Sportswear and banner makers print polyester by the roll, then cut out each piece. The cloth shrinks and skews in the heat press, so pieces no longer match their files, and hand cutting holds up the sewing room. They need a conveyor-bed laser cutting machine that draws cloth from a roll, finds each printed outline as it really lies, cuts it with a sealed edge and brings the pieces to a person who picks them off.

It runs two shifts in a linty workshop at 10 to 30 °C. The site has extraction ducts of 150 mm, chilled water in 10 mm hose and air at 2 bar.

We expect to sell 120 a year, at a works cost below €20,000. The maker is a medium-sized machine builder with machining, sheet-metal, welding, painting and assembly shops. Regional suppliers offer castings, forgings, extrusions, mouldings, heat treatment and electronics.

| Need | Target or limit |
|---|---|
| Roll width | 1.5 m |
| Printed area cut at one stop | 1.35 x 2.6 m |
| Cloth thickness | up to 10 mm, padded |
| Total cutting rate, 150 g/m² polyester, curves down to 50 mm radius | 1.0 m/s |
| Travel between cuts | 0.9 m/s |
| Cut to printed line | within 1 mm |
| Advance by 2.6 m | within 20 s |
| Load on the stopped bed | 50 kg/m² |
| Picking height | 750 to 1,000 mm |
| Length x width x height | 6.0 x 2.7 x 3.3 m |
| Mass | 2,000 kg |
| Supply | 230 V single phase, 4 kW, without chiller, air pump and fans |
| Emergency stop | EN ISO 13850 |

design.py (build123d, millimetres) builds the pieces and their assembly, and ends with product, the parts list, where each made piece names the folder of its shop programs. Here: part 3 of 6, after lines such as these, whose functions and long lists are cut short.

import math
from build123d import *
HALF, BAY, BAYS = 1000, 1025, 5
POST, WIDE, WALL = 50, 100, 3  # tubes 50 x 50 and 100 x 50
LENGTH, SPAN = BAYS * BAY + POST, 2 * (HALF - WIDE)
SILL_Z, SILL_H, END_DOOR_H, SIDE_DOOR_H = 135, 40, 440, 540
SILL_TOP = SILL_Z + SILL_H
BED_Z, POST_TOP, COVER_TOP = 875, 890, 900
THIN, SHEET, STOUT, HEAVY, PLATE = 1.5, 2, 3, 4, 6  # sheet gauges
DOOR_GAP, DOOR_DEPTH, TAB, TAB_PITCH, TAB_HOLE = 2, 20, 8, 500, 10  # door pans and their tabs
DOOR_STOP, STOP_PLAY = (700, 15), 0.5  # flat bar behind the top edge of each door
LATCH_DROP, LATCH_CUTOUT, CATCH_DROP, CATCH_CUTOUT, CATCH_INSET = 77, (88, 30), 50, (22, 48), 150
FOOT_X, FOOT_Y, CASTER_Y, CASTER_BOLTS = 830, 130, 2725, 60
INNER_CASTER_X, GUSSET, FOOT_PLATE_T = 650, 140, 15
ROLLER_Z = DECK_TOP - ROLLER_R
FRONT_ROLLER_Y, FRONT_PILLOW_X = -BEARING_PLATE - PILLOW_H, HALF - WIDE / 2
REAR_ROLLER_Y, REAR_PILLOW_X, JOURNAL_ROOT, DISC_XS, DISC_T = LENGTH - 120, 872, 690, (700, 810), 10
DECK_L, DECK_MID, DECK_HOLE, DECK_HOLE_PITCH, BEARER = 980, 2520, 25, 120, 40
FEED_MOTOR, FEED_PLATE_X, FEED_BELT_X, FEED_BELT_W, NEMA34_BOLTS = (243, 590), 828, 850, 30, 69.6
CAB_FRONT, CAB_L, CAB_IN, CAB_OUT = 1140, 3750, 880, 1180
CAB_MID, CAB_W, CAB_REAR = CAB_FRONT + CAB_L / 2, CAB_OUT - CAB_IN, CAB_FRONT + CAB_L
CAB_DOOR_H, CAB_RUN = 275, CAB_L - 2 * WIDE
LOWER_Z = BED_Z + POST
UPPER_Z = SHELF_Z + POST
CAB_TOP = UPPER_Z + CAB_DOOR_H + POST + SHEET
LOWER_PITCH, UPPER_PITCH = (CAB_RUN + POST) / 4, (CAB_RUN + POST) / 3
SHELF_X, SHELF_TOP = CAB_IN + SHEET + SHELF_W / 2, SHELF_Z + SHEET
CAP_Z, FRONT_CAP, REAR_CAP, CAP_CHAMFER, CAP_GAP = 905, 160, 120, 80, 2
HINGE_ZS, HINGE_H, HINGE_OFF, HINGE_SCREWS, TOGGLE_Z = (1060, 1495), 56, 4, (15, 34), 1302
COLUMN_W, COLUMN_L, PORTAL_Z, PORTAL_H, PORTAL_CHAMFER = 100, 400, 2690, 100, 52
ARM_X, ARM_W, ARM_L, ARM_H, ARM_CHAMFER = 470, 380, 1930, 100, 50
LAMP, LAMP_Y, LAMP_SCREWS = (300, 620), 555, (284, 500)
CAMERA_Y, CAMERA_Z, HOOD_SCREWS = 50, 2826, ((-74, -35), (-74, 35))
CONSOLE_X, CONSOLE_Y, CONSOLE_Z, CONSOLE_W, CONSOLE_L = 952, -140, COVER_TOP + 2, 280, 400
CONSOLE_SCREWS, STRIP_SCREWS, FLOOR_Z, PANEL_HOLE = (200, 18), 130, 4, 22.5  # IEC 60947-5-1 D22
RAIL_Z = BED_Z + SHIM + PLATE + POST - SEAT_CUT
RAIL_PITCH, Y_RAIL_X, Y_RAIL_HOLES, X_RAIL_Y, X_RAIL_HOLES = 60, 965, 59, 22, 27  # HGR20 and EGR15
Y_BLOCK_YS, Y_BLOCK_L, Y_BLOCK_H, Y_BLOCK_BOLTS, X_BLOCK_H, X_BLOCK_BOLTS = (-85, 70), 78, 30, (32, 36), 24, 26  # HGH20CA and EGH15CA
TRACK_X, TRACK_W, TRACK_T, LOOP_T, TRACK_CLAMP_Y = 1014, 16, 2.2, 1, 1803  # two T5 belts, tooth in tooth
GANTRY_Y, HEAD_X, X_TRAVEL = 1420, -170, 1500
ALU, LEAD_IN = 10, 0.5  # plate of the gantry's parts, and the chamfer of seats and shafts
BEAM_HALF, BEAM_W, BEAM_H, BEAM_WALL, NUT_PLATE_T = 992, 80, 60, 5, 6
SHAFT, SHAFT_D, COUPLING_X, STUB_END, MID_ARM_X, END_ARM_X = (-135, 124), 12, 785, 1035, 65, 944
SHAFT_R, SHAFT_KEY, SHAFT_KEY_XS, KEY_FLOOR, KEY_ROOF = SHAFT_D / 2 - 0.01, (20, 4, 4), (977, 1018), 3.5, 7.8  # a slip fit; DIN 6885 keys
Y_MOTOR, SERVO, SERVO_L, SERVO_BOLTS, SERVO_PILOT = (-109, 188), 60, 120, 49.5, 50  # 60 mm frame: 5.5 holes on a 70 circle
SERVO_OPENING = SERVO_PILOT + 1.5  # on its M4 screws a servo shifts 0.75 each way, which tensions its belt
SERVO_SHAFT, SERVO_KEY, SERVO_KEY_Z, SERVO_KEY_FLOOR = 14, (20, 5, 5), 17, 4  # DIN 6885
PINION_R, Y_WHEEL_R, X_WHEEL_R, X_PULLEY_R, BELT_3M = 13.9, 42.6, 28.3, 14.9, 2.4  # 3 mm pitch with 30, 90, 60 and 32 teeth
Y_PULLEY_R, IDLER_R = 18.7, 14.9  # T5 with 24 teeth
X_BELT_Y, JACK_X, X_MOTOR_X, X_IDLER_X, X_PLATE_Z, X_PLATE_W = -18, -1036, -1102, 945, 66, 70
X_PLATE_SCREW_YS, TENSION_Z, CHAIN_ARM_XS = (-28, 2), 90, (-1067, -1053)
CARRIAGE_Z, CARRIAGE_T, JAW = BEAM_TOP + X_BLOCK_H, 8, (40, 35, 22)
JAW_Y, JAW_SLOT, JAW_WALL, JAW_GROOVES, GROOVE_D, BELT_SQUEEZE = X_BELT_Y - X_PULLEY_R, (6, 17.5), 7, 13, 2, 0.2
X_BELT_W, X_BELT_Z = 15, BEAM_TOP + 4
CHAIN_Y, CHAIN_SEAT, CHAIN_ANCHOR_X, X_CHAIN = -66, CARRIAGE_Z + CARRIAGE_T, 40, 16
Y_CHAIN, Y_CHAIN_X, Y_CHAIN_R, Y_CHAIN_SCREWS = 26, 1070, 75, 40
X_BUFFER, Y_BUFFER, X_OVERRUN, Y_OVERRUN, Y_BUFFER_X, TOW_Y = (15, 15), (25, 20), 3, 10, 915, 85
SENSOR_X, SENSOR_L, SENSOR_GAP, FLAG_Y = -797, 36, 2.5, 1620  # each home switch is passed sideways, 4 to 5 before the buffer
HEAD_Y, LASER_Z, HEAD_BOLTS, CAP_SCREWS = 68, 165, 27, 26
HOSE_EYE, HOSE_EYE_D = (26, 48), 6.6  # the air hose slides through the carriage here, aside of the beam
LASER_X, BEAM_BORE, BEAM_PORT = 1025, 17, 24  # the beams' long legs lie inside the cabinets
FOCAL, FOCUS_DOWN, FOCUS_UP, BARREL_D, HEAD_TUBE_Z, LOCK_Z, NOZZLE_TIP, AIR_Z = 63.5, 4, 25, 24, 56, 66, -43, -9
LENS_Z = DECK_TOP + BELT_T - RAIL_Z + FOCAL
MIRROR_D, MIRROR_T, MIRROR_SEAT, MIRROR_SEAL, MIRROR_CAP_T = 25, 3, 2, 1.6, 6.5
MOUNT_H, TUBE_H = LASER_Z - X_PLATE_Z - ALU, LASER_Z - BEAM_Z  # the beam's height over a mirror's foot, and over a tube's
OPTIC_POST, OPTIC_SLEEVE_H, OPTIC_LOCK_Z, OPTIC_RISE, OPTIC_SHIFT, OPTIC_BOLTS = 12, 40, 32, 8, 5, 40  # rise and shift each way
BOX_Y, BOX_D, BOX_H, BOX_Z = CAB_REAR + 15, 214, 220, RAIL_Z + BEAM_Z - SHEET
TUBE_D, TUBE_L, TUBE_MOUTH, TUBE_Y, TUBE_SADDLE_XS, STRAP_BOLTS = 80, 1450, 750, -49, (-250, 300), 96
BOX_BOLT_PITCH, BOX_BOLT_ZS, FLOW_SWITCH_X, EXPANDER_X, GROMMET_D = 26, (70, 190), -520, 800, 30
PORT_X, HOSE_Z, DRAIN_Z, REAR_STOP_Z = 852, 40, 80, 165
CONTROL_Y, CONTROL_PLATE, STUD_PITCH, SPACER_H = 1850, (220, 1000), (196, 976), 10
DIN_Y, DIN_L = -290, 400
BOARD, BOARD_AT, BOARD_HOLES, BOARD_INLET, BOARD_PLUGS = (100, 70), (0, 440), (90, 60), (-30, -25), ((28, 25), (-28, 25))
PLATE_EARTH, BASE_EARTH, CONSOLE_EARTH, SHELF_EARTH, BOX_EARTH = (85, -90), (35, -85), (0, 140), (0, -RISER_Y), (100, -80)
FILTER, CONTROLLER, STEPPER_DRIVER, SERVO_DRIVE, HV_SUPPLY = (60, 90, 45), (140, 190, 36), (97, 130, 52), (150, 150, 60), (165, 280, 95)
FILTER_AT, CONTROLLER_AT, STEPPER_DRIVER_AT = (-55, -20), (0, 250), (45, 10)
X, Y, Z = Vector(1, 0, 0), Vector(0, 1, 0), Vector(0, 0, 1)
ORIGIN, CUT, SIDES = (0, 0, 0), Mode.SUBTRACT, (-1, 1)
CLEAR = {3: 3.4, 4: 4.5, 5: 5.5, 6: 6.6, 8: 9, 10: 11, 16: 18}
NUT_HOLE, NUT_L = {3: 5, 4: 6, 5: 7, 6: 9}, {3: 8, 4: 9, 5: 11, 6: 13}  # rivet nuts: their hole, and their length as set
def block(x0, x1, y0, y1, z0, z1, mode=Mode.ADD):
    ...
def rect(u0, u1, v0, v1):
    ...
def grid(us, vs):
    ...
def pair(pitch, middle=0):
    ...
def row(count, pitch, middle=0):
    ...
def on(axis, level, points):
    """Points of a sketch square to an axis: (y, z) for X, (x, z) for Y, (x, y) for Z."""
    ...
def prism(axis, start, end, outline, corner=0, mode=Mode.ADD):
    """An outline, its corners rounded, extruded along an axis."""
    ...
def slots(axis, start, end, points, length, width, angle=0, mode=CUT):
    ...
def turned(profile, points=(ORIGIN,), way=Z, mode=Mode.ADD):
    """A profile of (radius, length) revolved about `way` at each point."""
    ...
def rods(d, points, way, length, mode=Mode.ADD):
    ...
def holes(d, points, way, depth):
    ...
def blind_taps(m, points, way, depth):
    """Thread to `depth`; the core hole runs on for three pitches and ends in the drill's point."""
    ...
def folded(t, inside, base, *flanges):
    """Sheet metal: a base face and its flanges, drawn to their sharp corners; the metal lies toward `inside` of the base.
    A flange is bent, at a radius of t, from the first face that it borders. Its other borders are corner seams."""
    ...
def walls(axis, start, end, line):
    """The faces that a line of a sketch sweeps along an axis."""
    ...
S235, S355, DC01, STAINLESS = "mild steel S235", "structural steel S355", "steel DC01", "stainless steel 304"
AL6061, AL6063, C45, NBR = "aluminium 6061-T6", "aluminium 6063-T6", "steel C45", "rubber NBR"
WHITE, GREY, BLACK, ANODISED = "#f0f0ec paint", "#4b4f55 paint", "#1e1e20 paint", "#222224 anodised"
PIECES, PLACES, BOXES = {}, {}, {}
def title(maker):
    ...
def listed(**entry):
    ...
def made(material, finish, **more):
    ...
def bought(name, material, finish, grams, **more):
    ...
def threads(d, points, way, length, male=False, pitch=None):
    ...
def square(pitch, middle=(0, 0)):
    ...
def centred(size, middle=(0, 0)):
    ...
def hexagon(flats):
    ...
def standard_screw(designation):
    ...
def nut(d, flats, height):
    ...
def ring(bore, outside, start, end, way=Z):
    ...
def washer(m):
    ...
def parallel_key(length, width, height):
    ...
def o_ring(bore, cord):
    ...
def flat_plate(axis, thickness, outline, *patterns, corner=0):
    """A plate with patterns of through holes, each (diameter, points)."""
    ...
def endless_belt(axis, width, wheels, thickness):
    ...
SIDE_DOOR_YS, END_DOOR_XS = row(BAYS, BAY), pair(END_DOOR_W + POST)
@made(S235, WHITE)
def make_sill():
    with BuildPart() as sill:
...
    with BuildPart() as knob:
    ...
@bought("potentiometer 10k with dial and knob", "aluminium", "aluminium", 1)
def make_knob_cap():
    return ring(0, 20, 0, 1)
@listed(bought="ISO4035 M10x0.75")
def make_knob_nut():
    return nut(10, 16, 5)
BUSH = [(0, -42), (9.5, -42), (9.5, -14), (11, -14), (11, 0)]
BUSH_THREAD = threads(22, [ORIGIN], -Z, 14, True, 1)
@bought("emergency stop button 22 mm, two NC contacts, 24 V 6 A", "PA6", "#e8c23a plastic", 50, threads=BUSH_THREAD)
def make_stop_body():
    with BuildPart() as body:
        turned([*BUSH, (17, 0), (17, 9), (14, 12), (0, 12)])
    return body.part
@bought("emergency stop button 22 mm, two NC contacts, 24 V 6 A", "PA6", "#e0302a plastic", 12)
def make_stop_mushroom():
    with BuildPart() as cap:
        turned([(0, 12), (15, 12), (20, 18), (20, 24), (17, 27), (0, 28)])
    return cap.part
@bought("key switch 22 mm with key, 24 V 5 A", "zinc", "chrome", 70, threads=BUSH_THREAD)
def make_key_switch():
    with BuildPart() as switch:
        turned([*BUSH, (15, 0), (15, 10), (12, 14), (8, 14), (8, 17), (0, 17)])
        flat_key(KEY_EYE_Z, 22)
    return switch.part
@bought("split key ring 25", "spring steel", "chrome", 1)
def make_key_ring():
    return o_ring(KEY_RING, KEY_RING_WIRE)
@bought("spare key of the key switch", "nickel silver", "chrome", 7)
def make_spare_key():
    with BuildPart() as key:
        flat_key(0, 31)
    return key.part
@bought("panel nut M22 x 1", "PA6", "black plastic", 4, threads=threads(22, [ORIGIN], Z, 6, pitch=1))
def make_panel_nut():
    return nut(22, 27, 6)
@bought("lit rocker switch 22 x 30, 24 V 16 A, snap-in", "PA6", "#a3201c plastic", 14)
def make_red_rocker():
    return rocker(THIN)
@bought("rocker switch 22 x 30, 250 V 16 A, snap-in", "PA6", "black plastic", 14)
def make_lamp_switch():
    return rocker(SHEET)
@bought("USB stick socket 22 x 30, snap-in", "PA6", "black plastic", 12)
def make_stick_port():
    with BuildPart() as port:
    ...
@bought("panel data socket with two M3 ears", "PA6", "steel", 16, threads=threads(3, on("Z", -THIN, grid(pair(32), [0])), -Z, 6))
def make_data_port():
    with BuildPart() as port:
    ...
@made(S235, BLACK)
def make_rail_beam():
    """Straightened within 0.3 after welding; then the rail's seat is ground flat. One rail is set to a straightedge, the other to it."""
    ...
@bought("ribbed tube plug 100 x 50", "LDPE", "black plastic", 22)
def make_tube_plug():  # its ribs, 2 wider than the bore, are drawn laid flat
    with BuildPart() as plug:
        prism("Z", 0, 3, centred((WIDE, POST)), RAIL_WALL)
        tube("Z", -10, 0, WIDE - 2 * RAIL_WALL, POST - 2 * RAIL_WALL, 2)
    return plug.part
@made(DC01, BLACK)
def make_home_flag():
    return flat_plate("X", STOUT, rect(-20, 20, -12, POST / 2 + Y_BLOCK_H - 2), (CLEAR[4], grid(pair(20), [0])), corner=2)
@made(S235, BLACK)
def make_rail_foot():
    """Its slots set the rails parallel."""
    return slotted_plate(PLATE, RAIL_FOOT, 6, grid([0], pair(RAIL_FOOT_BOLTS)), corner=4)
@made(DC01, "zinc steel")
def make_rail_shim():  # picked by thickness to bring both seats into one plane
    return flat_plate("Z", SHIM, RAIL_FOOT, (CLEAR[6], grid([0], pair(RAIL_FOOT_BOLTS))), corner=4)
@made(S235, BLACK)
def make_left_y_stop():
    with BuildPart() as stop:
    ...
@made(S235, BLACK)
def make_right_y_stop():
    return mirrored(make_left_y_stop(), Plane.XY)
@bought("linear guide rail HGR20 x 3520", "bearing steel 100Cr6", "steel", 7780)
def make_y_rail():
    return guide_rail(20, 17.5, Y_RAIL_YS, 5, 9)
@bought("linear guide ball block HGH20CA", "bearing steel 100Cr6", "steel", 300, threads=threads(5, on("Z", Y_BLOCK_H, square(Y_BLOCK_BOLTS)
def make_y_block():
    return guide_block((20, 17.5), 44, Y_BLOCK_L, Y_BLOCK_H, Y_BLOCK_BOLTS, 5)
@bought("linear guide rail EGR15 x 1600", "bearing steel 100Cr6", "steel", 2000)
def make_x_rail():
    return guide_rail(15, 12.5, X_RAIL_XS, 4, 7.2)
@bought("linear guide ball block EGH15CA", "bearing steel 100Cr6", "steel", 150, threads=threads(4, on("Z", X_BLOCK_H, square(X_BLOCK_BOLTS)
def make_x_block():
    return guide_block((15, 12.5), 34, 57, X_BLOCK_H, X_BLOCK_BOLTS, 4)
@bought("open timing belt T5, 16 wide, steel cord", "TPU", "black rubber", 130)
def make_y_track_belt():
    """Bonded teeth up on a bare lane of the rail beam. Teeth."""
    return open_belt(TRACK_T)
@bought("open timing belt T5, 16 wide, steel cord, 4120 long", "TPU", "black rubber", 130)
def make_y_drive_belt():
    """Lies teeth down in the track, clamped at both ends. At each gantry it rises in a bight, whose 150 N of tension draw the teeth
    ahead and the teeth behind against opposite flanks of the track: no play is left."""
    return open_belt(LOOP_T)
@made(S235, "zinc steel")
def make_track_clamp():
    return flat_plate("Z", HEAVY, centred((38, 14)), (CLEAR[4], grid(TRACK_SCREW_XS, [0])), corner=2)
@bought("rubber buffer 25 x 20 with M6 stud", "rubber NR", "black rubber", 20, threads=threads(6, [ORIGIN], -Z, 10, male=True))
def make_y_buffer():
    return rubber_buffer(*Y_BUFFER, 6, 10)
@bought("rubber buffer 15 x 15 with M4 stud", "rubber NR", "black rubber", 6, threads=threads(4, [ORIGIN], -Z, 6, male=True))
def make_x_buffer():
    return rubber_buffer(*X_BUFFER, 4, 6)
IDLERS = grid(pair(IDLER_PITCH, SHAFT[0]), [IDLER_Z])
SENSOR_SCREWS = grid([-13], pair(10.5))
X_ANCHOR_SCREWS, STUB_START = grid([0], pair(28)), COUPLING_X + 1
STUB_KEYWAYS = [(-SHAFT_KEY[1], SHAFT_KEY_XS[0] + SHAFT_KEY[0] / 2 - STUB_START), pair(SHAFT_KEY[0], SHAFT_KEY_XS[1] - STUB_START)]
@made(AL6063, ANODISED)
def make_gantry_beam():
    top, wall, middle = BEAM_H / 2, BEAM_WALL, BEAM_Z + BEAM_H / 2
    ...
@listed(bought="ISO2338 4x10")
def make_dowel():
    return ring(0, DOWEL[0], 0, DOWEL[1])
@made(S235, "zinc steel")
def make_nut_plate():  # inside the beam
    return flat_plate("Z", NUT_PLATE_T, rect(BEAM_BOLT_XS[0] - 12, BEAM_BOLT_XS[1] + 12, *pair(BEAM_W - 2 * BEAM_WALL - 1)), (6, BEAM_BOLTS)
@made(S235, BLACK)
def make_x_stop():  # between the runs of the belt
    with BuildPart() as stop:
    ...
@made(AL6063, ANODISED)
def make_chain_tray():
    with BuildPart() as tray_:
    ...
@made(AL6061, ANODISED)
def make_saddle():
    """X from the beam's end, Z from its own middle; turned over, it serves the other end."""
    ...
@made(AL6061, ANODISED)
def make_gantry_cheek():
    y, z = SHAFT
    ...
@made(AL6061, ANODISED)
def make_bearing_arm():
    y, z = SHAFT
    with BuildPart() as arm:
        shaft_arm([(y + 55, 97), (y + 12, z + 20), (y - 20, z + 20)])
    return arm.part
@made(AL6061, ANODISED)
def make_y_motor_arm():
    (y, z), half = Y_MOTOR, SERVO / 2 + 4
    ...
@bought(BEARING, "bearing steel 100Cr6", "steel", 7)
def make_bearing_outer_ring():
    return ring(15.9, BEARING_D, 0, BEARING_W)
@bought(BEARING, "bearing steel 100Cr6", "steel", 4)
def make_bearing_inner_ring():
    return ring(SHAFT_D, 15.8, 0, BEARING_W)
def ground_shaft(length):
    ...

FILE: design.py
@made(C45, "steel")
def make_cross_shaft():
    return ground_shaft(2 * COUPLING_X - 2)


@made(C45, "steel")
def make_stub_shaft():
    """Its inner keyway is open: with coupling and set screw slack, it draws outward through its bearings and frees the stage belt."""
    with BuildPart() as shaft:
        add(ground_shaft(STUB_END - STUB_START))
        for start, end in STUB_KEYWAYS:
            slots("Z", KEY_FLOOR, SHAFT_D, [((start + end) / 2, 0)], end - start, SHAFT_KEY[1])
    return shaft.part


@bought("parallel key DIN 6885 A 4 x 4 x 20", C45, "steel", 2.4)
def make_shaft_key():
    return parallel_key(*SHAFT_KEY)


COUPLING_SCREWS = grid(pair(20), [10.5])


@bought("rigid slit clamp coupling 12 x 12, 32 x 40", "aluminium", "aluminium", 70, threads=threads(4, on("Z", -0.75, COUPLING_SCREWS), -Z, 8))
def make_shaft_coupling():
    with BuildPart() as coupling:
        turned([(SHAFT_D / 2, -20), (15, -20), (16, -19), (16, 19), (15, 20), (SHAFT_D / 2, 20)], way=X)
        block(-20, 20, 0, 16, -0.75, 0.75, CUT)
        turned([(0, -16), (2, -16), (2, 0), (2.25, 0), (2.25, 5), (3.8, 5), (3.8, 16), (0, 16)], on("Z", 0, COUPLING_SCREWS), mode=CUT)
    return coupling.part


AC_SERVO = "AC servo motor 60 mm, 230 V 400 W, 1.27 N m, with encoder"
SERVO_PLUG = Vector(0, SERVO / 2 + 12, -85)


@bought(AC_SERVO, "aluminium", BLACK, 1100)
def make_servo_motor():
    """Shaft along +Z from the flange."""
    with BuildPart() as motor:
        prism("Z", 16 - SERVO_L, 0, centred((SERVO, SERVO)), 3)
        for corner in square(SERVO):
            prism("Z", -SERVO_L, -7, centred((22, 22), corner), 5, CUT)
        holes(CLEAR[5], on("Z", 0, square(SERVO_BOLTS)), -Z, 7)
        rods(SERVO_PILOT - 0.05, [ORIGIN], Z, 3)
        block(-10, 10, SERVO / 2, SERVO_PLUG.Y, *pair(22, SERVO_PLUG.Z))  # keyed plug for power and encoder
        turned([(0, 3), (7.03, 3), (7.03, -19.95), (15.5, -19.95), (15.5, -80.05), (0, -80.05)], mode=CUT)
    return motor.part


@bought(AC_SERVO, "PA6", "#e4e6e8 plastic", 60)
def make_servo_encoder():
    with BuildPart() as cap:
        turned([(0, 16), (28, 16), (28, 3), (25, 0), (0, 0)], [Z * -SERVO_L])
        prism("Z", -SERVO_L, 1 - SERVO_L, centred((30, 30)), 2, CUT)  # sunk field for the rating plate
    return cap.part


@bought(AC_SERVO, "steel", "steel", 240)
def make_servo_rotor():
    with BuildPart() as rotor:
        turned([(0, -80), (15, -80), (15, -20), (7, -20), (7, 29.5), (6.5, 30), (0, 30)])
        slots("X", SERVO_KEY_FLOOR, SERVO_SHAFT, [(0, SERVO_KEY_Z)], *SERVO_KEY[:2], 90)
    return rotor.part


@bought("parallel key DIN 6885 A 5 x 5 x 20", C45, "steel", 3.7)
def make_servo_key():
    return parallel_key(*SERVO_KEY)


@listed(bought="ISO7089 M4")
def make_servo_washer():
    return washer(4)


PINION_Z, STAGE_W = 16, 15  # where the first stage's belt lies, from the servo's flange, and its width


@bought("timing pulley GT3 3M 30 teeth, 15 wide, bore 14 keyed", "steel", "blackened steel", 105, threads=hub_thread(SERVO_SHAFT, 26, 4))
def make_servo_pinion():
    return pulley(PINION_R, STAGE_W, SERVO_SHAFT, 26, 4, (SERVO_KEY[1], 9.3))


@bought("timing pulley GT3 3M 90 teeth, 15 wide, bore 12 keyed", "aluminium", "aluminium", 300, threads=hub_thread(2 * KEY_ROOF, 26, 4))
def make_y_wheel():  # its set screw stands on the key
    return pulley(Y_WHEEL_R, STAGE_W, SHAFT_D, 26, 4, (SHAFT_KEY[1], -KEY_ROOF))


@bought("timing pulley T5 24 teeth with zero-backlash gaps, 16 wide, bore 12 keyed", "aluminium", "aluminium", 65, threads=hub_thread(SHAFT_D, 26, 4))
def make_y_pulley():
    return pulley(Y_PULLEY_R, TRACK_W, SHAFT_D, 26, 4, (SHAFT_KEY[1], KEY_ROOF))


@bought("timing belt GT3 3M 330, 15 wide", "rubber CR", "black rubber", 14)
def make_y_stage_belt():
    return endless_belt("X", STAGE_W, [(*SHAFT, Y_WHEEL_R), (*Y_MOTOR, PINION_R)], BELT_3M / 2)


@bought("open timing belt T5, 16 wide, steel cord: bight of the drive belt", "TPU", "black rubber", 11)
def make_y_loop_belt():  # under one idler, over the pulley and under the other
    lift_off = math.degrees(math.asin(IDLER_R / (IDLER_R + LOOP_T)))
    with BuildPart() as bight:
        with BuildSketch(Plane.YZ):
            with BuildLine():
                ends = []
                for back in (0, LOOP_T):
                    front = CenterArc(IDLERS[0], IDLER_R + LOOP_T - back, -lift_off, lift_off)
                    crown = CenterArc(SHAFT, Y_PULLEY_R + back, 180, -180)
                    rear = CenterArc(IDLERS[1], IDLER_R + LOOP_T - back, 180, lift_off)
                    Line(front @ 1, crown @ 0)
                    Line(crown @ 1, rear @ 0)
                    ends.append((front @ 0, rear @ 1))
                for inner, outer in zip(*ends):
                    Line(inner, outer)
            make_face()
        extrude(amount=TRACK_W, dir=X)
    return bight.part


STUD_IDLER, STEP_PULLEY = "belt idler 30 x 18 on ball bearings, with M8 stud", "stepped pulley GT3 3M 60 and HTD 3M 32 teeth on ball bearings, with M8 stud"
FLANGED_IDLER = "flanged idler pulley HTD 3M 32 teeth, 15 wide, on ball bearings, with M8 stud"
STUD_THREAD = threads(8, [ORIGIN], -Z, 14, male=True)


def stud(top, length=14):
    with BuildPart() as pin:
        turned([(0, -length), (3.5, -length), (4, 0.5 - length), (4, 0), (10, 0), (10, 2.4), (5, 2.4), (5, top + 0.1), (8, top + 0.1), (8, top + 2.5), (0, top + 2.5)])
        prism("Z", top - 2, top + 3, hexagon(5), mode=CUT)
    return pin.part


@bought(STUD_IDLER, "steel", "steel", 28, threads=STUD_THREAD)
def make_idler_stud():
    return stud(20.5)


@bought(STUD_IDLER, "steel", "steel", 30, threads=threads(8, [ORIGIN], -Z, 20, male=True))
def make_tension_stud():
    return stud(20.5, 20)


@listed(bought="ISO7089 M8")
def make_tension_washer():
    return washer(8)


@listed(bought="ISO4032 M8")
def make_tension_nut():
    return nut(8, 13, 6.8)


@bought(STUD_IDLER, "aluminium", "aluminium", 40)
def make_idler_wheel():
    return ring(10.06, 2 * IDLER_R, 2.5, 20.5)


@bought(FLANGED_IDLER, "steel", "steel", 28, threads=STUD_THREAD)
def make_x_idler_stud():
    return make_idler_stud()


@bought(FLANGED_IDLER, "aluminium", "aluminium", 42)
def make_x_idler_wheel():  # the belt runs on edge, and these flanges keep it at its height
    with BuildPart() as wheel:
        add(make_idler_wheel())
        for z in (2.5, 19.5):
            turned(rect(IDLER_R, IDLER_R + 3, z, z + 1))
    return wheel.part


@bought(STEP_PULLEY, "steel", "steel", 45, threads=STUD_THREAD)
def make_x_pulley_stud():
    return stud(45)


@bought(STEP_PULLEY, "aluminium", "aluminium", 185)
def make_x_pulley():
    with BuildPart() as wheel:
        turned([(5.03, 2.5), (X_WHEEL_R + 3, 2.5), (X_WHEEL_R + 3, 5), (X_WHEEL_R, 5), (X_WHEEL_R, 22), (X_WHEEL_R + 3, 22), (X_WHEEL_R + 3, 24),
                (X_PULLEY_R + 3, 24), (X_PULLEY_R + 3, 27.5), (X_PULLEY_R, 27.5), (X_PULLEY_R, 43.5), (X_PULLEY_R + 3, 43.5), (X_PULLEY_R + 3, 45), (5.03, 45)])
    return wheel.part


@bought("timing belt GT3 3M 270, 15 wide", "rubber CR", "black rubber", 11)
def make_x_stage_belt():
    return endless_belt("Z", STAGE_W, [(0, 0, X_WHEEL_R), (X_MOTOR_X - JACK_X, 0, PINION_R)], BELT_3M / 2)


@bought("open timing belt HTD 3M, 15 wide, steel cord", "TPU", "black rubber", 150)
def make_x_belt():  # its two ends meet in the jaw; drawn as one loop
    return endless_belt("Z", X_BELT_W, [(JACK_X, 0, X_PULLEY_R), (X_IDLER_X, 0, IDLER_R)], BELT_3M)


CHEEK_OUT = BEAM_HALF + ALU


@made(AL6061, ANODISED)
def make_x_motor_plate():  # X from the cheek, Y from the belt's middle
    motor = (X_MOTOR_X + CHEEK_OUT, 0)
    with BuildPart() as plate:
        prism("Z", 0, ALU, rect(motor[0] - X_PLATE_W / 2, 0, *pair(X_PLATE_W)), 4)
        holes(SERVO_OPENING, on("Z", 0, [motor]), Z, ALU)
        holes(4, on("Z", 0, square(SERVO_BOLTS, motor)), Z, ALU)
        holes(8, [(JACK_X + CHEEK_OUT, 0, 0)], Z, ALU)
        blind_taps(5, [(0, y - X_BELT_Y, ALU / 2) for y in X_PLATE_SCREW_YS], -X, 12)
        blind_taps(4, [(x + CHEEK_OUT, X_PLATE_W / 2, ALU / 2) for x in CHAIN_ARM_XS], -Y, 11)
    return plate.part


@made(AL6061, ANODISED)
def make_mirror_plate():  # X from the far cheek; it holds the gantry's mirror inside the cabinet
    x = LASER_X - CHEEK_OUT
    with BuildPart() as plate:
        prism("Z", 0, ALU, rect(0, 2 * x, -BEAM_W / 2, HEAD_Y + 34), 4)
        holes(5, on("Z", 0, grid([x], pair(OPTIC_BOLTS, HEAD_Y))), Z, ALU)
        blind_taps(5, on("X", 0, grid(X_PLATE_SCREW_YS, [ALU / 2])), X, 12)
    return plate.part


@made(AL6061, ANODISED)
def make_tension_block():  # slides inside the beam
    with BuildPart() as slider:
        prism("Z", *pair(ALU), rect(-14, 36, -12, 12), 3)
        holes(8, [Z * (-ALU / 2)], Z, ALU)
        blind_taps(4, [(36, 0, 0)], -X, 16)
    return slider.part


Y_CHAIN_LOW = CHAIN_FLOOR_TOP + Y_CHAIN / 2 + 4
Y_CHAIN_HIGH = Y_CHAIN_LOW + 2 * Y_CHAIN_R


@made(S235, BLACK)
def make_chain_arm():  # tows the Y chain, and keeps clear of the X servo's plug
    low, end = Y_CHAIN_HIGH - Y_CHAIN / 2 - 4 - HEAVY - RAIL_Z - X_PLATE_Z - ALU / 2, TOW_Y + 15
    with BuildPart() as arm:
        folded(HEAVY, Y, on("Y", 0, rect(-12, 25, low, 7)), on("Z", low, [(-12, 0), (25, 0), (25, end), (-25, end), (-25, end - 28), (-12, end - 41)]))
        holes(CLEAR[4], [(x + Y_CHAIN_X, 0, 0) for x in CHAIN_ARM_XS], Y, HEAVY)
        holes(4, on("Z", low, grid(pair(Y_CHAIN_SCREWS), [TOW_Y])), Z, HEAVY)
    return arm.part

def chain_end(inside, pitch, screw):
    """The end link of a drag chain, which runs along X."""
    with BuildPart() as link:
        prism("Z", 0, 3, centred((24, pitch + 10)), 2)
        block(-12, 12, *pair(inside + 5), 0, inside + 6.5)
        block(-12, 12, *pair(inside + 2), 3, inside + 5, CUT)
        holes(CLEAR[screw], on("Z", 0, grid([0], pair(pitch))), Z, 3)
    return link.part


@bought("end link of drag chain 16 x 16", "PA6", "black plastic", 8)
def make_x_chain_end():
    return chain_end(X_CHAIN, 28, 3)


@bought("end link of drag chain 26 x 26, R75", "PA6", "black plastic", 16)
def make_y_chain_end():
    return chain_end(Y_CHAIN, Y_CHAIN_SCREWS, 4)


@bought("inductive proximity switch 18 x 18 x 36, range 5 on all metals, 24 V NPN", "ABS", "black plastic", 40)
def make_home_sensor():  # senses toward +X
    with BuildPart() as sensor:
        block(*pair(SENSOR_L), -9, 9, 0, 11)
        block(5, SENSOR_L / 2, -9, 9, 0, 18)
        holes(CLEAR[3], on("Z", 0, SENSOR_SCREWS), Z, 11)
    return sensor.part


@bought("inductive safety switch 18 x 18 x 36, two channels, range 6, 24 V", "ABS", "#e8c23a plastic", 40)
def make_cover_switch():  # looks at the sheet of a shut rear cover or lower door, beyond which there is no metal
    return make_home_sensor()


# ---------------------------------------------------------------- Carriage and head
JAW_SCREWS, PAD_SCREWS = grid(pair(20), [JAW_Y + 11]), grid(pair(20), [X_BELT_Z + X_BELT_W / 2])
GROOVE_XS, PAD_Y = row(JAW_GROOVES, 3), JAW_Y - BELT_3M + BELT_SQUEEZE - STOUT  # HTD 3M
HEAD_SCREWS, MIRROR_SCREWS = square(HEAD_BOLTS), square(CAP_SCREWS)
MIRROR_H = LASER_Z - CARRIAGE_Z - CARRIAGE_T
TILTED = Pos(0, 0, MIRROR_H) * Rot(0, -45, 0)  # the head mirror's face, Z toward its back


@made(AL6061, ANODISED)
def make_carriage():
    """Its tail carries the chain's moving end, and a wing that passes over the home switch."""
    nose, tail = HEAD_Y + 26, CHAIN_Y - 22
    with BuildPart() as plate:
        prism("Z", 0, CARRIAGE_T, [(32, tail), (32, nose), (-32, nose), (-32, -20), (-48, -36), (-48, tail)], 5)
        holes(CLEAR[4], on("Z", 0, square(X_BLOCK_BOLTS, (0, X_RAIL_Y)) + JAW_SCREWS), Z, CARRIAGE_T)
        holes(CLEAR[3], on("Z", 0, square(HEAD_BOLTS, (0, HEAD_Y))), Z, CARRIAGE_T)
        holes(BEAM_BORE + 1, [(0, HEAD_Y, 0)], Z, CARRIAGE_T)
        holes(HOSE_EYE_D, on("Z", 0, [HOSE_EYE]), Z, CARRIAGE_T)
        holes(3, [(0, CHAIN_Y + y, 0) for _, y in X_ANCHOR_SCREWS], Z, CARRIAGE_T)
    return plate.part


@made(AL6061, ANODISED)
def make_belt_jaw():  # about the slot's grooved wall, which takes the teeth of both belt ends
    back = -JAW_SLOT[0] - JAW_WALL
    with BuildPart() as jaw:
        block(*pair(JAW[0]), back, back + JAW[1], -JAW[2], 0)
        turned([(0, 0), (GROOVE_D / 2, 0), (GROOVE_D / 2, JAW_SLOT[1] - 0.36), (0, JAW_SLOT[1])], on("Z", -JAW[2], grid(GROOVE_XS, [0])), mode=CUT)
        block(*pair(JAW[0]), -JAW_SLOT[0], 0, -JAW[2], JAW_SLOT[1] - JAW[2], CUT)
        blind_taps(4, [(x, y - JAW_Y, 0) for x, y in JAW_SCREWS], -Z, 10)
        holes(4, [(x, back, z - CARRIAGE_Z) for x, z in PAD_SCREWS], Y, JAW_WALL)
    return jaw.part


@made(DC01, "zinc steel")
def make_belt_pad():  # two set screws press it on the belt's back
    return flat_plate("Y", STOUT, rect(*pair(JAW[0]), 0, X_BELT_W), corner=2)


HEAD_BLOCK, MIRROR_POCKET = 40, MIRROR_D + 0.2


@made(AL6061, ANODISED)
def make_head_block():
    """The mirror lies face down on the milled floor of its pocket."""
    face = TILTED * Pos(0, 0, MIRROR_SEAT)
    with BuildPart() as head:
        prism("Z", 0, MIRROR_H + HEAD_BLOCK, centred((HEAD_BLOCK, HEAD_BLOCK)))
        split(bisect_by=Plane(face), keep=Keep.BOTTOM)
        holes(BEAM_BORE, [ORIGIN], Z, MIRROR_H + BEAM_BORE)
        holes(BEAM_BORE, [(HEAD_BLOCK / 2, 0, MIRROR_H)], -X, HEAD_BLOCK)
        holes(MIRROR_POCKET, [TILTED.position], Plane(face).z_dir, MIRROR_T)
        blind_taps(3, on("Z", 0, HEAD_SCREWS), Z, 8)
        blind_taps(3, [(face * Pos(p)).position for p in MIRROR_SCREWS], -Plane(face).z_dir, 7)
    return head.part


@made(AL6061, ANODISED)
def make_mirror_cap():
    """Screwed tight on the block, it presses an O-ring on the mirror's back."""
    with BuildPart() as cap:
        prism("Z", 0, MIRROR_CAP_T, centred((36, 36)), 4)
        holes(MIRROR_POCKET, [ORIGIN], Z, MIRROR_T + MIRROR_SEAL - MIRROR_SEAT)
        holes(CLEAR[3], on("Z", 0, MIRROR_SCREWS), Z, MIRROR_CAP_T)
    return cap.part


@bought("molybdenum mirror 25 x 3", "molybdenum", "gold", 15)
def make_mirror():
    return ring(0, MIRROR_D, 0, MIRROR_T)


@listed(bought="ORING 21x2")
def make_mirror_o_ring():
    return o_ring(21, 2)


HEAD_TUBE_L = CARRIAGE_Z - HEAD_TUBE_Z
HEAD_TUBE = [(15.5, 0), (16, 0.5), (16, HEAD_TUBE_L - 5), (24, HEAD_TUBE_L - 5), (24, HEAD_TUBE_L)]
LENS_D, LENS_T, LENS_SEAL, LENS_RING_H, ORIFICE = 20, 2, 1.25, 4.5, 2.5
CELL_M, CELL_PITCH, CELL_THREAD, SPIGOT_L, RELIEF_R, RELIEF_W = 22, 1, 10, 6, 10, 2  # M22 x 1
COLLAR_TOP, BARREL_TOP, BARREL_R = HEAD_TUBE_Z - FOCUS_UP, 98, BARREL_D / 2 - 0.025
CELL_TOP = COLLAR_TOP - 4
WAIST_R, WAIST = 10.5, (LOCK_Z - FOCUS_UP - 3, LOCK_Z + FOCUS_DOWN + 2)
BARREL = [(14, COLLAR_TOP), (BARREL_R, COLLAR_TOP), (BARREL_R, BARREL_TOP - 0.5), (BARREL_R - 0.5, BARREL_TOP)]
SPIGOT = [(CELL_M / 2 - 0.7, CELL_TOP - SPIGOT_L), (CELL_M / 2, CELL_TOP - SPIGOT_L + 0.7), (CELL_M / 2, CELL_TOP), (BARREL[0][0], CELL_TOP)]
CELL = [(10.5, CELL_TOP), (10.5, LENS_Z + 2.8), (LENS_D / 2 + 0.15, LENS_Z + 1.5), (LENS_D / 2 + 0.15, LENS_Z), (BEAM_BORE / 2, LENS_Z)]  # a 15 degree cone leads the lens in
NOZZLE = [(3.5, NOZZLE_TIP), (13, -20), (13, CELL_TOP)]
NOZZLE_BORES = ((BEAM_BORE, 2), (14, -18), (9, -30), (6, -40.5))  # drill, and where its full diameter ends


@made(AL6061, ANODISED)
def make_head_tube():
    with BuildPart() as sleeve:
        turned([(BARREL_D / 2, 0), *HEAD_TUBE, (BARREL_D / 2, HEAD_TUBE_L)])
        holes(CLEAR[3], on("Z", HEAD_TUBE_L, HEAD_SCREWS), -Z, 5)
        holes(4, [(0, 0, LOCK_Z - HEAD_TUBE_Z)], Y, 20)
    return sleeve.part


@made(AL6061, ANODISED, threads=threads(CELL_M, [Z * (CELL_TOP - SPIGOT_L)], Z, SPIGOT_L - RELIEF_W, True, CELL_PITCH))
def make_lens_barrel():
    with BuildPart() as barrel:
        turned([(BEAM_BORE / 2, SPIGOT[0][1]), *SPIGOT, *BARREL, (BEAM_BORE / 2, BARREL_TOP)])
        turned(rect(WAIST_R, 13, *WAIST), mode=CUT)
        turned(rect(RELIEF_R, 13, CELL_TOP - RELIEF_W, CELL_TOP), mode=CUT)
    return barrel.part


@made(AL6061, ANODISED, threads=threads(CELL_M, [Z * CELL_TOP], -Z, CELL_THREAD, pitch=CELL_PITCH))
def make_nozzle():
    """Also the lens cell: it unscrews from the raised barrel with the lens shut in."""
    with BuildPart() as nozzle:
        turned([(ORIFICE / 2, NOZZLE_TIP), *NOZZLE, *CELL[:-1], (ORIFICE / 2, LENS_Z)])
        holes(CELL_M, [Z * CELL_TOP], -Z, CELL_THREAD)
        for d, end in NOZZLE_BORES:
            turned([(0, LENS_Z), (d / 2, LENS_Z), (d / 2, end), (0, end - 0.3 * d)], mode=CUT)
        holes(5, [Z * AIR_Z], X, 15)
    return nozzle.part


@bought("slotted lens retaining ring M22 x 1", "brass", "brass", 5, threads=threads(CELL_M, [Z * 1.5], Z, LENS_RING_H - 1.5, True, CELL_PITCH))
def make_lens_ring():
    with BuildPart() as retainer:
        turned([(BEAM_BORE / 2, 0), (10.3, 0), (10.3, 1.5), (CELL_M / 2, 1.5), (CELL_M / 2, LENS_RING_H), (BEAM_BORE / 2, LENS_RING_H)])
        block(-10, 10, -0.75, 0.75, LENS_RING_H - 1, LENS_RING_H, CUT)
    return retainer.part


@bought("zinc selenide focus lens 20 mm, f 63.5", "glass", "#f0b428 plastic", 3)
def make_lens():
    return ring(0, LENS_D, 0, LENS_T)


@listed(bought="ORING 17x1.5", material="rubber FKM")
def make_lens_o_ring():
    return o_ring(17, 1.5)


@bought("knurled thumb screw M4 x 10", "brass", "brass", 6, threads=threads(4, [ORIGIN], Z, 10, male=True))
def make_focus_screw():
    with BuildPart() as screw:
        turned([(0, 0), (2, 0), (2, 10), (4, 10), (4, 14), (8, 14), (8, 18), (0, 18)])
    return screw.part


@bought("push-in elbow with throttle, M5 to 6 mm tube", "brass", "#55585c plastic", 14, threads=threads(5, [ORIGIN], -X, 4.5, male=True))
def make_air_elbow():
    with BuildPart() as elbow:
        turned([(0, -4.5), (2.5, -4.5), (2.5, 0), (5, 0), (5, 19), (3, 19), (3, 23), (5, 23), (5, 27), (0, 27)], way=X)
        rods(12, [(12, 0, -6)], Z, 28)
        holes(2.5, [(-5, 0, 0)], X, 17)
        holes(4, [(12, 0, -2)], Z, 24)
    return elbow.part


@bought("post holder 12 mm with slotted foot", "aluminium", ANODISED, 45, threads=threads(5, [(0, OPTIC_POST / 2, OPTIC_LOCK_Z)], Y, 4))
def make_optic_stand():
    with BuildPart() as stand:
        prism("Z", 0, PLATE, centred((OPTIC_BOLTS + 24, 30)), 4)
        rods(OPTIC_POST + 8, [ORIGIN], Z, OPTIC_SLEEVE_H)
        holes(OPTIC_POST, [ORIGIN], Z, OPTIC_SLEEVE_H)
        holes(5, [Z * OPTIC_LOCK_Z], Y, OPTIC_POST)
        slots("Z", 0, PLATE, grid(pair(OPTIC_BOLTS), [0]), CLEAR[5] + 2 * OPTIC_SHIFT, CLEAR[5])
    return stand.part


def optic_post(top, height):
    r, end = OPTIC_POST / 2 - 0.015, OPTIC_RISE - height
    turned([(0, top), (r, top), (r, end + LEAD_IN), (r - LEAD_IN, end), (0, end)])


@bought("three-screw mirror mount for 25 mm, on a 12 mm post", "aluminium", ANODISED, 120, threads=threads(27, [X * -MIRROR_T], -X, 6, pitch=1))
def make_mirror_mount():  # about the mirror's face, which looks along +X
    adjusters = square(34)[1:]
    with BuildPart() as mount:
        prism("X", -9, 1.5, centred((46, 46)), 3)
        prism("X", -20, -12, rect(-23, 23, -30, 23), 3)
        block(-20, 8, -10, 10, -34, -26)
        optic_post(-34, MOUNT_H)
        turned([(0, 9), (2.5, 9), (2.5, 30), (5, 30), (5, 36), (0, 36)], on("X", 0, adjusters), -X)
        turned([(0, -2), (11.5, -2), (11.5, 0), (12.6, 0), (12.6, MIRROR_T), (13.5, MIRROR_T), (13.5, 10), (14.5, 10), (14.5, 21), (0, 21)], way=-X, mode=CUT)
    return mount.part


@bought("mirror retaining ring M27 x 1", "brass", "brass", 12, threads=threads(27, [ORIGIN], Z, 6, True, 1))
def make_mirror_ring():
    return ring(19, 27, 0, 6)


# ---------------------------------------------------------------- Tube box: about the middle of its underside
BOX_HALF, BOX_BOLT_YS = CAB_IN - STOUT, pair(BOX_BOLT_PITCH, CAB_REAR - POST / 2 - BOX_Y)
TUBE_Z = SHEET + TUBE_H
SADDLE_SCREWS, RISE_SCREWS, FLOW_SCREWS = grid(pair(44), [0]), grid(pair(30), [-90]), grid([0], pair(36))
LID_SCREWS, BOX_WAY, HV_WAY = grid(row(3, 800), [BOX_H - 14]), (-85, 75), (-85, 180)
WATER_PORTS, REAR_STOPS = grid((PORT_X, -PORT_X), (HOSE_Z, DRAIN_Z)), grid((PORT_X, -PORT_X), [REAR_STOP_Z])  # beside the cloth's way in


@made(DC01, WHITE)
def make_tube_box():
    floor_holes = [(x + u, TUBE_Y) for x in TUBE_SADDLE_XS for u, _ in SADDLE_SCREWS] + [(FLOW_SWITCH_X, TUBE_Y + v) for _, v in FLOW_SCREWS]
    with BuildPart() as box:
        front, floor = walls("X", -BOX_HALF, BOX_HALF, [(-BOX_D / 2, BOX_H), (-BOX_D / 2, 0), (BOX_D / 2 - SHEET, 0)])
        folded(SHEET, Z, floor, front)
        holes(NUT_HOLE[4], on("Z", 0, [(side * x, side * y) for side in SIDES for x, y in floor_holes] + [BOX_EARTH]), Z, SHEET)
        holes(NUT_HOLE[5], [(side * EXPANDER_X, side * y, 0) for side in SIDES for y in pair(OPTIC_BOLTS, TUBE_Y)], Z, SHEET)
        holes(8, on("Z", 0, grid(pair(2 * PORT_X), [0])), Z, SHEET)  # a leak drains beside the belt
    return box.part


@made(DC01, WHITE)
def make_tube_box_back():
    return flat_plate("Y", SHEET, rect(-BOX_HALF, BOX_HALF, 0, BOX_H), (PANEL_HOLE, WATER_PORTS + REAR_STOPS), (NUT_HOLE[4], LID_SCREWS))


@made(DC01, WHITE)
def make_tube_box_end():
    return flat_plate("X", STOUT, rect(*pair(BOX_D), 0, BOX_H), (CLEAR[5], grid(BOX_BOLT_YS, BOX_BOLT_ZS)), (GROMMET_D, [BOX_WAY, HV_WAY]),
                      (BEAM_PORT, grid(pair(2 * TUBE_Y), [TUBE_Z])))


@made(DC01, WHITE)
def make_tube_box_lid():
    y, top = BOX_D / 2 + SHEET, BOX_H + 2 * SHEET
    with BuildPart() as lid:
        front, roof, back = walls("X", -BOX_HALF, BOX_HALF, [(-y - 0.5, top - 16), (-y - 0.5, top), (y, top), (y, top - 28)])
        folded(SHEET, -Z, roof, front, back)
        holes(CLEAR[4], on("Y", y, LID_SCREWS), -Y, SHEET)
    return lid.part


@listed(bought="ISO4032 M5")
def make_box_nut():
    return make_hoop_nut()


WATER_IN, WATER_OUT, CATHODE, ANODE = Vector(80 - TUBE_L, 0, -42), Vector(-80, 0, 42), Vector(-30, 0, 30), Vector(30 - TUBE_L, 0, 30)


@bought("sealed CO2 laser tube 100 W, 80 x 1450, water cooled", "glass", "clear", 3300)
def make_laser_tube():
    """It fires along +X from the origin. Water enters from below at the anode, and leaves upward with its bubbles."""
    end = [(0, 0), (18, 0), (18, 50), (26, 60), (26, 100), (TUBE_D / 2, 130)]
    with BuildPart() as glass:
        turned(end + [(r, TUBE_L - x) for r, x in end[::-1]], way=-X)
        turned(rect(15, TUBE_D / 2 - 2.5, 135, TUBE_L - 135), way=-X, mode=CUT)  # gas reservoir round the water jacket
        rods(9, [WATER_IN, WATER_OUT - Z * 20], Z, 20)
        rods(4, [CATHODE, ANODE], -Z, 14)
        rods(10, [ANODE - Z * 4], -Z, 10)  # glass neck round the anode's pin
    return glass.part


@bought("high-voltage terminal boot, 40 kV", "silicone", "red rubber", 4)
def make_anode_boot():
    """Stretched by 6% over the anode's glass neck."""
    with BuildPart() as boot:
        turned([(4.7, -12), (8, -12), (8, 6), (5, 14), (3, 14), (3, 4), (4.7, 0)])
    return boot.part


@bought("zinc selenide beam expander 1.5x, focusing, 20 mm clear, on a 12 mm post", "aluminium", ANODISED, 170)
def make_beam_expander():
    """It puts the waist of the tube's 8 mm, 3.1 mrad beam at mid path: 10 to 12 mm wide over all 5.4 m. Lenses left off."""
    with BuildPart() as expander:
        turned([(10, -35), (15, -35), (15, -12), (18, -12), (18, 35), (10, 35)], way=X)
        optic_post(-14, TUBE_H)
    return expander.part


@bought("adjustable laser tube bracket 80 mm, foot", "aluminium", ANODISED, 130, threads=threads(5, on("X", 0, RISE_SCREWS), -X, 10))
def make_cradle_foot():
    with BuildPart() as foot:
        prism("Z", -TUBE_H, PLATE - TUBE_H, centred((60, 60)), 4)
        block(-10, 0, -26, 26, -TUBE_H, -70)
        holes(5, on("X", 0, RISE_SCREWS), -X, 10)
        slots("Z", -TUBE_H, PLATE - TUBE_H, SADDLE_SCREWS, CLEAR[4] + 2 * OPTIC_SHIFT, CLEAR[4], 90)
    return foot.part


@bought("adjustable laser tube bracket 80 mm, cradle", "PA6", "#e6e0cc plastic", 100, threads=threads(4, on("Z", 0, grid([0], pair(STRAP_BOLTS))), -Z, 14))
def make_tube_cradle():
    with BuildPart() as cradle:
        prism("X", -10, 10, [(-54, 0), (54, 0), (54, -25), (26, -60), (-26, -60), (-54, -25)])
        block(0, 10, -26, 26, -108, -60)
        holes(TUBE_D, [X * -10], X, 20)
        holes(4, on("Z", 0, grid([0], pair(STRAP_BOLTS))), -Z, 14)
        slots("X", 0, 10, RISE_SCREWS, CLEAR[5] + 2 * OPTIC_RISE, CLEAR[5], 90)
    return cradle.part


@bought("laser tube bracket 80 mm, strap", "PA6", "#e6e0cc plastic", 25)
def make_tube_strap():  # its rubber lining is left off
    with BuildPart() as strap:
        rods(TUBE_D + 7, [X * -10], X, 20)
        block(-10, 10, -54, 54, 1, 7)
        holes(TUBE_D, [X * -10], X, 20)
        split(bisect_by=Plane.XY.offset(1))
        holes(CLEAR[4], on("Z", 0, grid([0], pair(STRAP_BOLTS))), Z, 8)
    return strap.part


@bought("water flow switch with 10 mm barbs, reed contact 24 V 0.5 A", "PA6", "black plastic", 60)
def make_flow_switch():
    with BuildPart() as switch:
        prism("Z", 0, 3, centred((30, 48)), 3)
        block(-22, 22, -13, 13, 3, HOSE_Z + 10)
        rods(9, [(-40, 0, HOSE_Z - SHEET)], X, 80)
        holes(6, [(-40, 0, HOSE_Z - SHEET)], X, 80)
        holes(CLEAR[4], on("Z", 0, FLOW_SCREWS), Z, 3)
    return switch.part


@bought("bulkhead hose union M22 x 1", "brass", "brass", 60, threads=BUSH_THREAD)
def make_hose_union():
    with BuildPart() as union:
        turned([(3, -28), (4.5, -28), (4.5, -14), (11, -14), (11, 0), (15, 0), (15, 5), (4.5, 5), (4.5, 24), (3, 24)])
    return union.part


@bought("three-pole keyed panel socket M22, mains outlet 250 V 25 A", "PA6", "blue plastic", 40, threads=BUSH_THREAD)
def make_mains_outlet():
    with BuildPart() as outlet:
        turned([*BUSH, (17, 0), (17, 4), (14, 4), (14, 22), (0, 22)])
        with PolarLocations(6, 3):
            with Locations((0, 0, 15)):
                Cylinder(1.6, 14, mode=CUT)
    return outlet.part


@bought("three-pole keyed panel plug M22, mains inlet 250 V 32 A", "PA6", "blue plastic", 40, threads=BUSH_THREAD)
def make_mains_inlet():
    with BuildPart() as inlet:
        turned([*BUSH, (17, 0), (17, 4), (14, 4), (14, 22), (11.5, 22), (11.5, 6), (0, 6)])
        with PolarLocations(6, 3):
            with Locations((0, 0, 12)):
                Cylinder(1.5, 12)
    return inlet.part


@bought("rotary main switch 22 mm, two-pole, 250 V 32 A", "PA6", "#e0302a plastic", 110, threads=BUSH_THREAD)
def make_main_switch():
    with BuildPart() as switch:
        turned([*BUSH, (23, 0), (23, 5), (16, 6), (16, 12), (0, 12)])
        prism("Z", 12, 26, centred((9, 38)), 3)
    return switch.part


@bought("blanking plug M22 x 1", "PA6", "black plastic", 6, threads=BUSH_THREAD)
def make_blanking_plug():
    with BuildPart() as plug:
        turned([(0, -14), (11, -14), (11, 0), (15, 0), (14, 3), (0, 3)])
    return plug.part


@bought("cable grommet for a 30 mm hole in 2 to 3 mm", "rubber EPDM", "black rubber", 4)
def make_grommet():
    with BuildPart() as grommet:
        turned(rect(GROMMET_D / 2 - 2.5, GROMMET_D / 2 + 2, -2.5, STOUT + 2.5))
        turned(rect(GROMMET_D / 2, GROMMET_D, 0, STOUT), mode=CUT)
    return grommet.part


# ---------------------------------------------------------------- Electrics
PLATE_UNITS = [(FILTER, FILTER_AT), (CONTROLLER, CONTROLLER_AT), (STEPPER_DRIVER, STEPPER_DRIVER_AT)]
DIN_SCREWS, DIN_H = grid([0], row(3, 160, DIN_Y)), 7.5
DIN_UNITS = {"Breaker": (-178, (85, 36, 70)), "Terminal block": (-116, (60, 84, 45)), "Contactor": (-48, (80, 45, 85)), "Second contactor": (0, (80, 45, 85)),
             "Safety relay": (37, (100, 23, 110)), "Control supply": (78, (125, 50, 113)), "Stepper supply": (152, (125, 85, 125))}  # place on the rail, size


@made(S235, "zinc steel")
def make_control_plate():
    return flat_plate("Z", HEAVY, centred(CONTROL_PLATE), (CLEAR[4], square(STUD_PITCH)), (3, square(BOARD_HOLES, BOARD_AT)),
                      (4, [p for unit in PLATE_UNITS for p in unit_holes(*unit)] + DIN_SCREWS + [PLATE_EARTH]), corner=4)


LUG_END = Vector(0, 17, 3)


@bought("toothed earth ring terminal M4, 4 mm2", "brass", "zinc steel", 2)
def make_earth_lug():
    with BuildPart() as lug:
        rods(9, [ORIGIN], Z, 1)
        block(-2, 2, 0, LUG_END.Y, 0, 1)
        rods(5.6, [LUG_END], -Y, 9)
        holes(CLEAR[4], [ORIGIN], Z, 1)
    return lug.part


def spacer(m, flats):
    with BuildPart() as pillar:
        prism("Z", 0, SPACER_H, hexagon(flats))
        rods(m, [ORIGIN], -Z, 2 * m)
        holes(m, [Z * SPACER_H], -Z, 7)
    return pillar.part


def spacer_threads(m):
    return threads(m, [ORIGIN], -Z, 2 * m, male=True) + threads(m, [Z * SPACER_H], -Z, 7)


@bought("hexagon spacer M4 x 10, male and female", "brass", "brass", 4, threads=spacer_threads(4))
def make_plate_spacer():
    return spacer(4, 8)


@bought("hexagon spacer M3 x 10, male and female", "brass", "brass", 2, threads=spacer_threads(3))
def make_board_spacer():
    return spacer(3, 5.5)


@made("FR4", "green plastic")
def make_interlock_board():
    return flat_plate("Z", 1.6, centred(BOARD), (3.2, square(BOARD_HOLES)))


@bought("top-hat rail EN 60715 35 x 7.5 x 400", "steel", "zinc steel", 135)
def make_din_rail():
    half = [(13.5, 0), (13.5, DIN_H - 1), (17.5, DIN_H - 1), (17.5, DIN_H), (12.5, DIN_H), (12.5, 1)]
    with BuildPart() as rail:
        prism("Y", *pair(DIN_L), [(side * x, z) for side in SIDES for x, z in half[::side]])
        holes(CLEAR[4], [(0, y - DIN_Y, 0) for _, y in DIN_SCREWS], Z, 1)
    return rail.part


def din_unit(name):
    """It clips over an EN 60715 rail, whose top is at Z = 0."""
    length, width, height = DIN_UNITS[name][1]
    half = [(17.6, 0), (17.6, -1), (16.9, -1), (17.9, -4), (length / 2, -4), (length / 2, height - 18), (length / 2 - 16, height - 18), (length / 2 - 16, height)]
    with BuildPart() as unit:
        prism("Y", *pair(width), [(side * x, z) for side in SIDES for x, z in half[::side]])
        for side in SIDES:
            holes(5, on("X", side * length / 2, grid(row(width // 11, 9), [height - 26])), X * -side, 4)  # terminal screws
    return unit.part


@bought("circuit breaker, two-pole, 230 V C32", "PA6", "#e8e8e4 plastic", 240)
def make_breaker():
    return din_unit("Breaker")


@bought("terminal block set L, N, PE and 24 V with fuse holders, 32 A", "PA6", "#8b9096 plastic", 150)
def make_terminal_block():
    return din_unit("Terminal block")


@bought("contactor 230 V 32 A with mirror contact, coil 24 V", "PA6", "#40444a plastic", 480)
def make_contactor():
    return din_unit("Contactor")


@bought("safety contactor 230 V 32 A with mirror contact, coil 24 V", "PA6", "#40444a plastic", 480)
def make_second_contactor():
    return din_unit("Second contactor")


@bought("two-channel safety relay 24 V with manual reset", "PA6", "#e8c23a plastic", 200)
def make_safety_relay():
    return din_unit("Safety relay")


@bought("power supply 230 V to 24 V 10 A", "aluminium", "aluminium", 900)
def make_control_supply():
    return din_unit("Control supply")


@bought("power supply 230 V to 48 V 10 A", "aluminium", "aluminium", 1500)
def make_stepper_supply():
    return din_unit("Stepper supply")


def cased_unit(size, fins=0):
    """A case on a flanged foot, with a terminal ledge along each side."""
    width, length, height = size
    with BuildPart() as unit:
        prism("Z", 0, 2, centred((width, length + 30)), 3)
        block(*pair(width), *pair(length), 2, height)
        for side in SIDES:
            block(side * (width / 2 - 16), side * width / 2, *pair(length - 16), height - 12, height, CUT)
        for x in row(fins, 8):
            block(*pair(4, x), *pair(length - 30), height - 5, height, CUT)
        holes(CLEAR[4], on("Z", 0, unit_holes(size)), Z, 2)
    return unit.part


@bought("line filter 250 V 32 A", "steel", "steel", 420)
def make_line_filter():
    return cased_unit(FILTER)


@bought("laser motion controller, two asynchronous gantries and feed, 24 V 30 W", "steel", "#30343a paint", 900)
def make_controller():
    return cased_unit(CONTROLLER)


@bought("stepper driver 48 V 7.2 A", "aluminium", BLACK, 600)
def make_stepper_driver():
    return cased_unit(STEPPER_DRIVER, 6)


@bought("AC servo drive 230 V 400 W, 2.8 A, 8.4 A peak", "aluminium", "#d4d6d8 plastic", 1100)
def make_servo_drive():
    return cased_unit(SERVO_DRIVE, 10)


@bought("CO2 laser power supply 230 V 650 W, 28 kV 30 mA", "aluminium", "#2d5fa8 paint", 3200)
def make_laser_supply():
    return cased_unit(HV_SUPPLY, 12)


# ---------------------------------------------------------------- Places
WORLD, TURN, FLIP = Location(), Rot(0, 0, 180), Rot(0, 180, 0)
BASE = [Pos(0, LENGTH / 2), Pos(0, LENGTH / 2) * TURN]  # right and front; left and rear
CABS = [Pos(0, CAB_MID), Pos(0, CAB_MID) * TURN]
RIGHT_LEFT = (1, -1)
GANTRIES = [cab * Pos(0, GANTRY_Y - CAB_MID, RAIL_Z) for cab in CABS]
CARRIAGES = [gantry * Pos(HEAD_X, 0) for gantry in GANTRIES]
HEADS = [carriage * Pos(0, HEAD_Y) for carriage in CARRIAGES]
HEAD_MIRRORS = [head * Pos(0, 0, CARRIAGE_Z + CARRIAGE_T) * TILTED for head in HEADS]
PEDESTALS = [cab * Pos(CAB_IN, 0, CAB_TOP) for cab in CABS]
PORTAL_TOP = Pos(0, CAB_MID, PORTAL_Z + PORTAL_H)
CAMERA_SEAT = PORTAL_TOP * Rot(0, 0, 90) * Pos(0, CAMERA_Y)  # the sensor's long side lies along the belt: it sees 2290 x 3420
CAMERA = CAMERA_SEAT * Pos(0, 0, CAMERA_Z - PORTAL_Z - PORTAL_H)
ARMS = [Pos(side * ARM_X, CAB_MID, PORTAL_Z - ARM_H) for side in RIGHT_LEFT]
LAMPS = [arm * Pos(0, y) for arm in ARMS for y in pair(2 * LAMP_Y)]
CONSOLE = Pos(CONSOLE_X, CONSOLE_Y, CONSOLE_Z)
TERMINALS = CONSOLE * Pos(0, CONSOLE_L / 2, FLOOR_Z + HEAVY)
BOX = Pos(0, BOX_Y, BOX_Z)
TUBES = [BOX * turn * Pos(0, TUBE_Y, TUBE_Z) for turn in (WORLD, TURN)]
SHELVES = [Pos(side * SHELF_X, CAB_MID, SHELF_TOP) for side in RIGHT_LEFT]
CONTROLS = Pos(SHELF_X, CONTROL_Y, SHELF_TOP + SPACER_H + HEAVY)
ROLLERS = [Pos(0, y, ROLLER_Z) for y in (FRONT_ROLLER_Y, REAR_ROLLER_Y)]
ROLLER_ENDS = [roller * turn for roller in ROLLERS for turn in (WORLD, TURN)]


def facing(point, way, x_way=None):
    return Plane(point, x_dir=x_way, z_dir=way).location


def spots(points, way=Z, x_way=None):
    return [Pos(point) if way == Z and x_way is None else facing(point, way, x_way) for point in points]


def each(frames, *places):
    return [frame * place for frame in frames for place in places]


def sided(x, y, z, thickness=0):
    """A plate's place on the right, and its twin's on the left."""
    return [Pos(x, y, z), Pos(-x - thickness, y, z)]


def point(frame, *at):
    return (frame * Pos(*at)).position


def heading(frame, way):
    return point(frame, way) - frame.position


def placed(name, part, places):
    PLACES[name], BOXES[name] = places, part.bounding_box(optimal=False)
    return [Compound.cast(part.wrapped.Moved(place.wrapped)) for place in places]


def copies(maker, places):
    return placed(title(maker), maker(), places)

def screws(name, designation, places):
    PIECES[name] = {"bought": designation, "finish": "zinc steel"}
    return placed(name, standard_screw(designation), places)


END_DOORS = each(BASE, *spots(on("Z", SILL_TOP, grid(END_DOOR_XS, [-LENGTH / 2]))))
SIDE_OPENINGS = each(BASE, *spots(on("Z", SILL_TOP, grid([HALF], SIDE_DOOR_YS)), Z, Y))
SIDE_DOORS, EXHAUST_DOORS = SIDE_OPENINGS[:6] + SIDE_OPENINGS[9:], SIDE_OPENINGS[6:9]
LOWER_DOORS = each(CABS, *spots(on("Z", LOWER_Z, grid([CAB_OUT], LOWER_YS)), Z, Y))
UPPER_DOORS = each(CABS, *spots(on("Z", UPPER_Z, grid([CAB_OUT], UPPER_YS)), Z, Y))
DOOR_STOPS = [door * Pos(0, DOOR_DEPTH + STOP_PLAY, height)
              for doors, height in ((END_DOORS, END_DOOR_H), (SIDE_OPENINGS, SIDE_DOOR_H), (LOWER_DOORS + UPPER_DOORS, CAB_DOOR_H)) for door in doors]
LATCHES = (each(END_DOORS, facing((0, 0, END_DOOR_H - LATCH_DROP), -Y, X))
           + each(SIDE_DOORS + EXHAUST_DOORS, facing((0, 0, SIDE_DOOR_H - LATCH_DROP), -Y, X)))
CATCHES = [door * facing((x, 0, CAB_DOOR_H - CATCH_DROP), -Y, X)
           for doors, pitch in ((LOWER_DOORS, LOWER_PITCH), (UPPER_DOORS, UPPER_PITCH)) for door in doors for x in catches(pitch - POST)]
FEET = each(BASE, *sided(FOOT_X, FOOT_Y - LENGTH / 2, 0)) + sided(HALF - WIDE / 2, LENGTH / 2, 0)
FOOT_SEATS = each(FEET[:4], Pos(0, 0, SILL_Z + WALL)) + each(FEET[4:], Pos(0, 0, SILL_Z - FOOT_PLATE_T))
CASTERS = each(BASE, Pos(HALF - WIDE / 2, CASTER_Y - LENGTH / 2, SILL_Z) * Rot(0, 0, -90), *sided(INNER_CASTER_X, 1.5 * BAY, SILL_Z))
PILLOWS = each(ROLLERS[:1], *[facing(X * side * FRONT_PILLOW_X, -Y, X * side) for side in RIGHT_LEFT]) + each(ROLLER_ENDS[2:], Pos(REAR_PILLOW_X, 0))
DECKS = [Pos(0, y, BED_Z) for y in row(BAYS, DECK_L, DECK_MID)]
FEED_AXIS = Pos(FEED_PLATE_X, *FEED_MOTOR)
FEED_PINION, FEED_WHEEL = facing((FEED_BELT_X, *FEED_MOTOR), X, Z), ROLLERS[0] * facing(X * (FEED_BELT_X + FEED_BELT_W), -X, Z)
RETURN_ROLLERS, PRESSURE = spots(on("X", 0, grid(RETURN_YS, [RETURN_Z]))), Pos(0, REAR_ROLLER_Y, PRESSURE_Z)
CORNERS = {"Right front": (1, -1), "Left front": (-1, -1), "Right rear": (1, 1), "Left rear": (-1, 1)}
END_COVERS = ", ".join(f"{corner} cover" for corner in CORNERS)
HINGES = [facing((u * (CAB_OUT + HINGE_OFF), CAB_MID + v * (CAB_L + CAP_GAP) / 2, z), Z * (-u * v), X * u) for u, v in CORNERS.values() for z in HINGE_ZS]
TOGGLES = [facing((u * CAB_IN, CAB_MID + v * CAB_L / 2, TOGGLE_Z), Z * (-u * v), X * u) for u, v in CORNERS.values()]
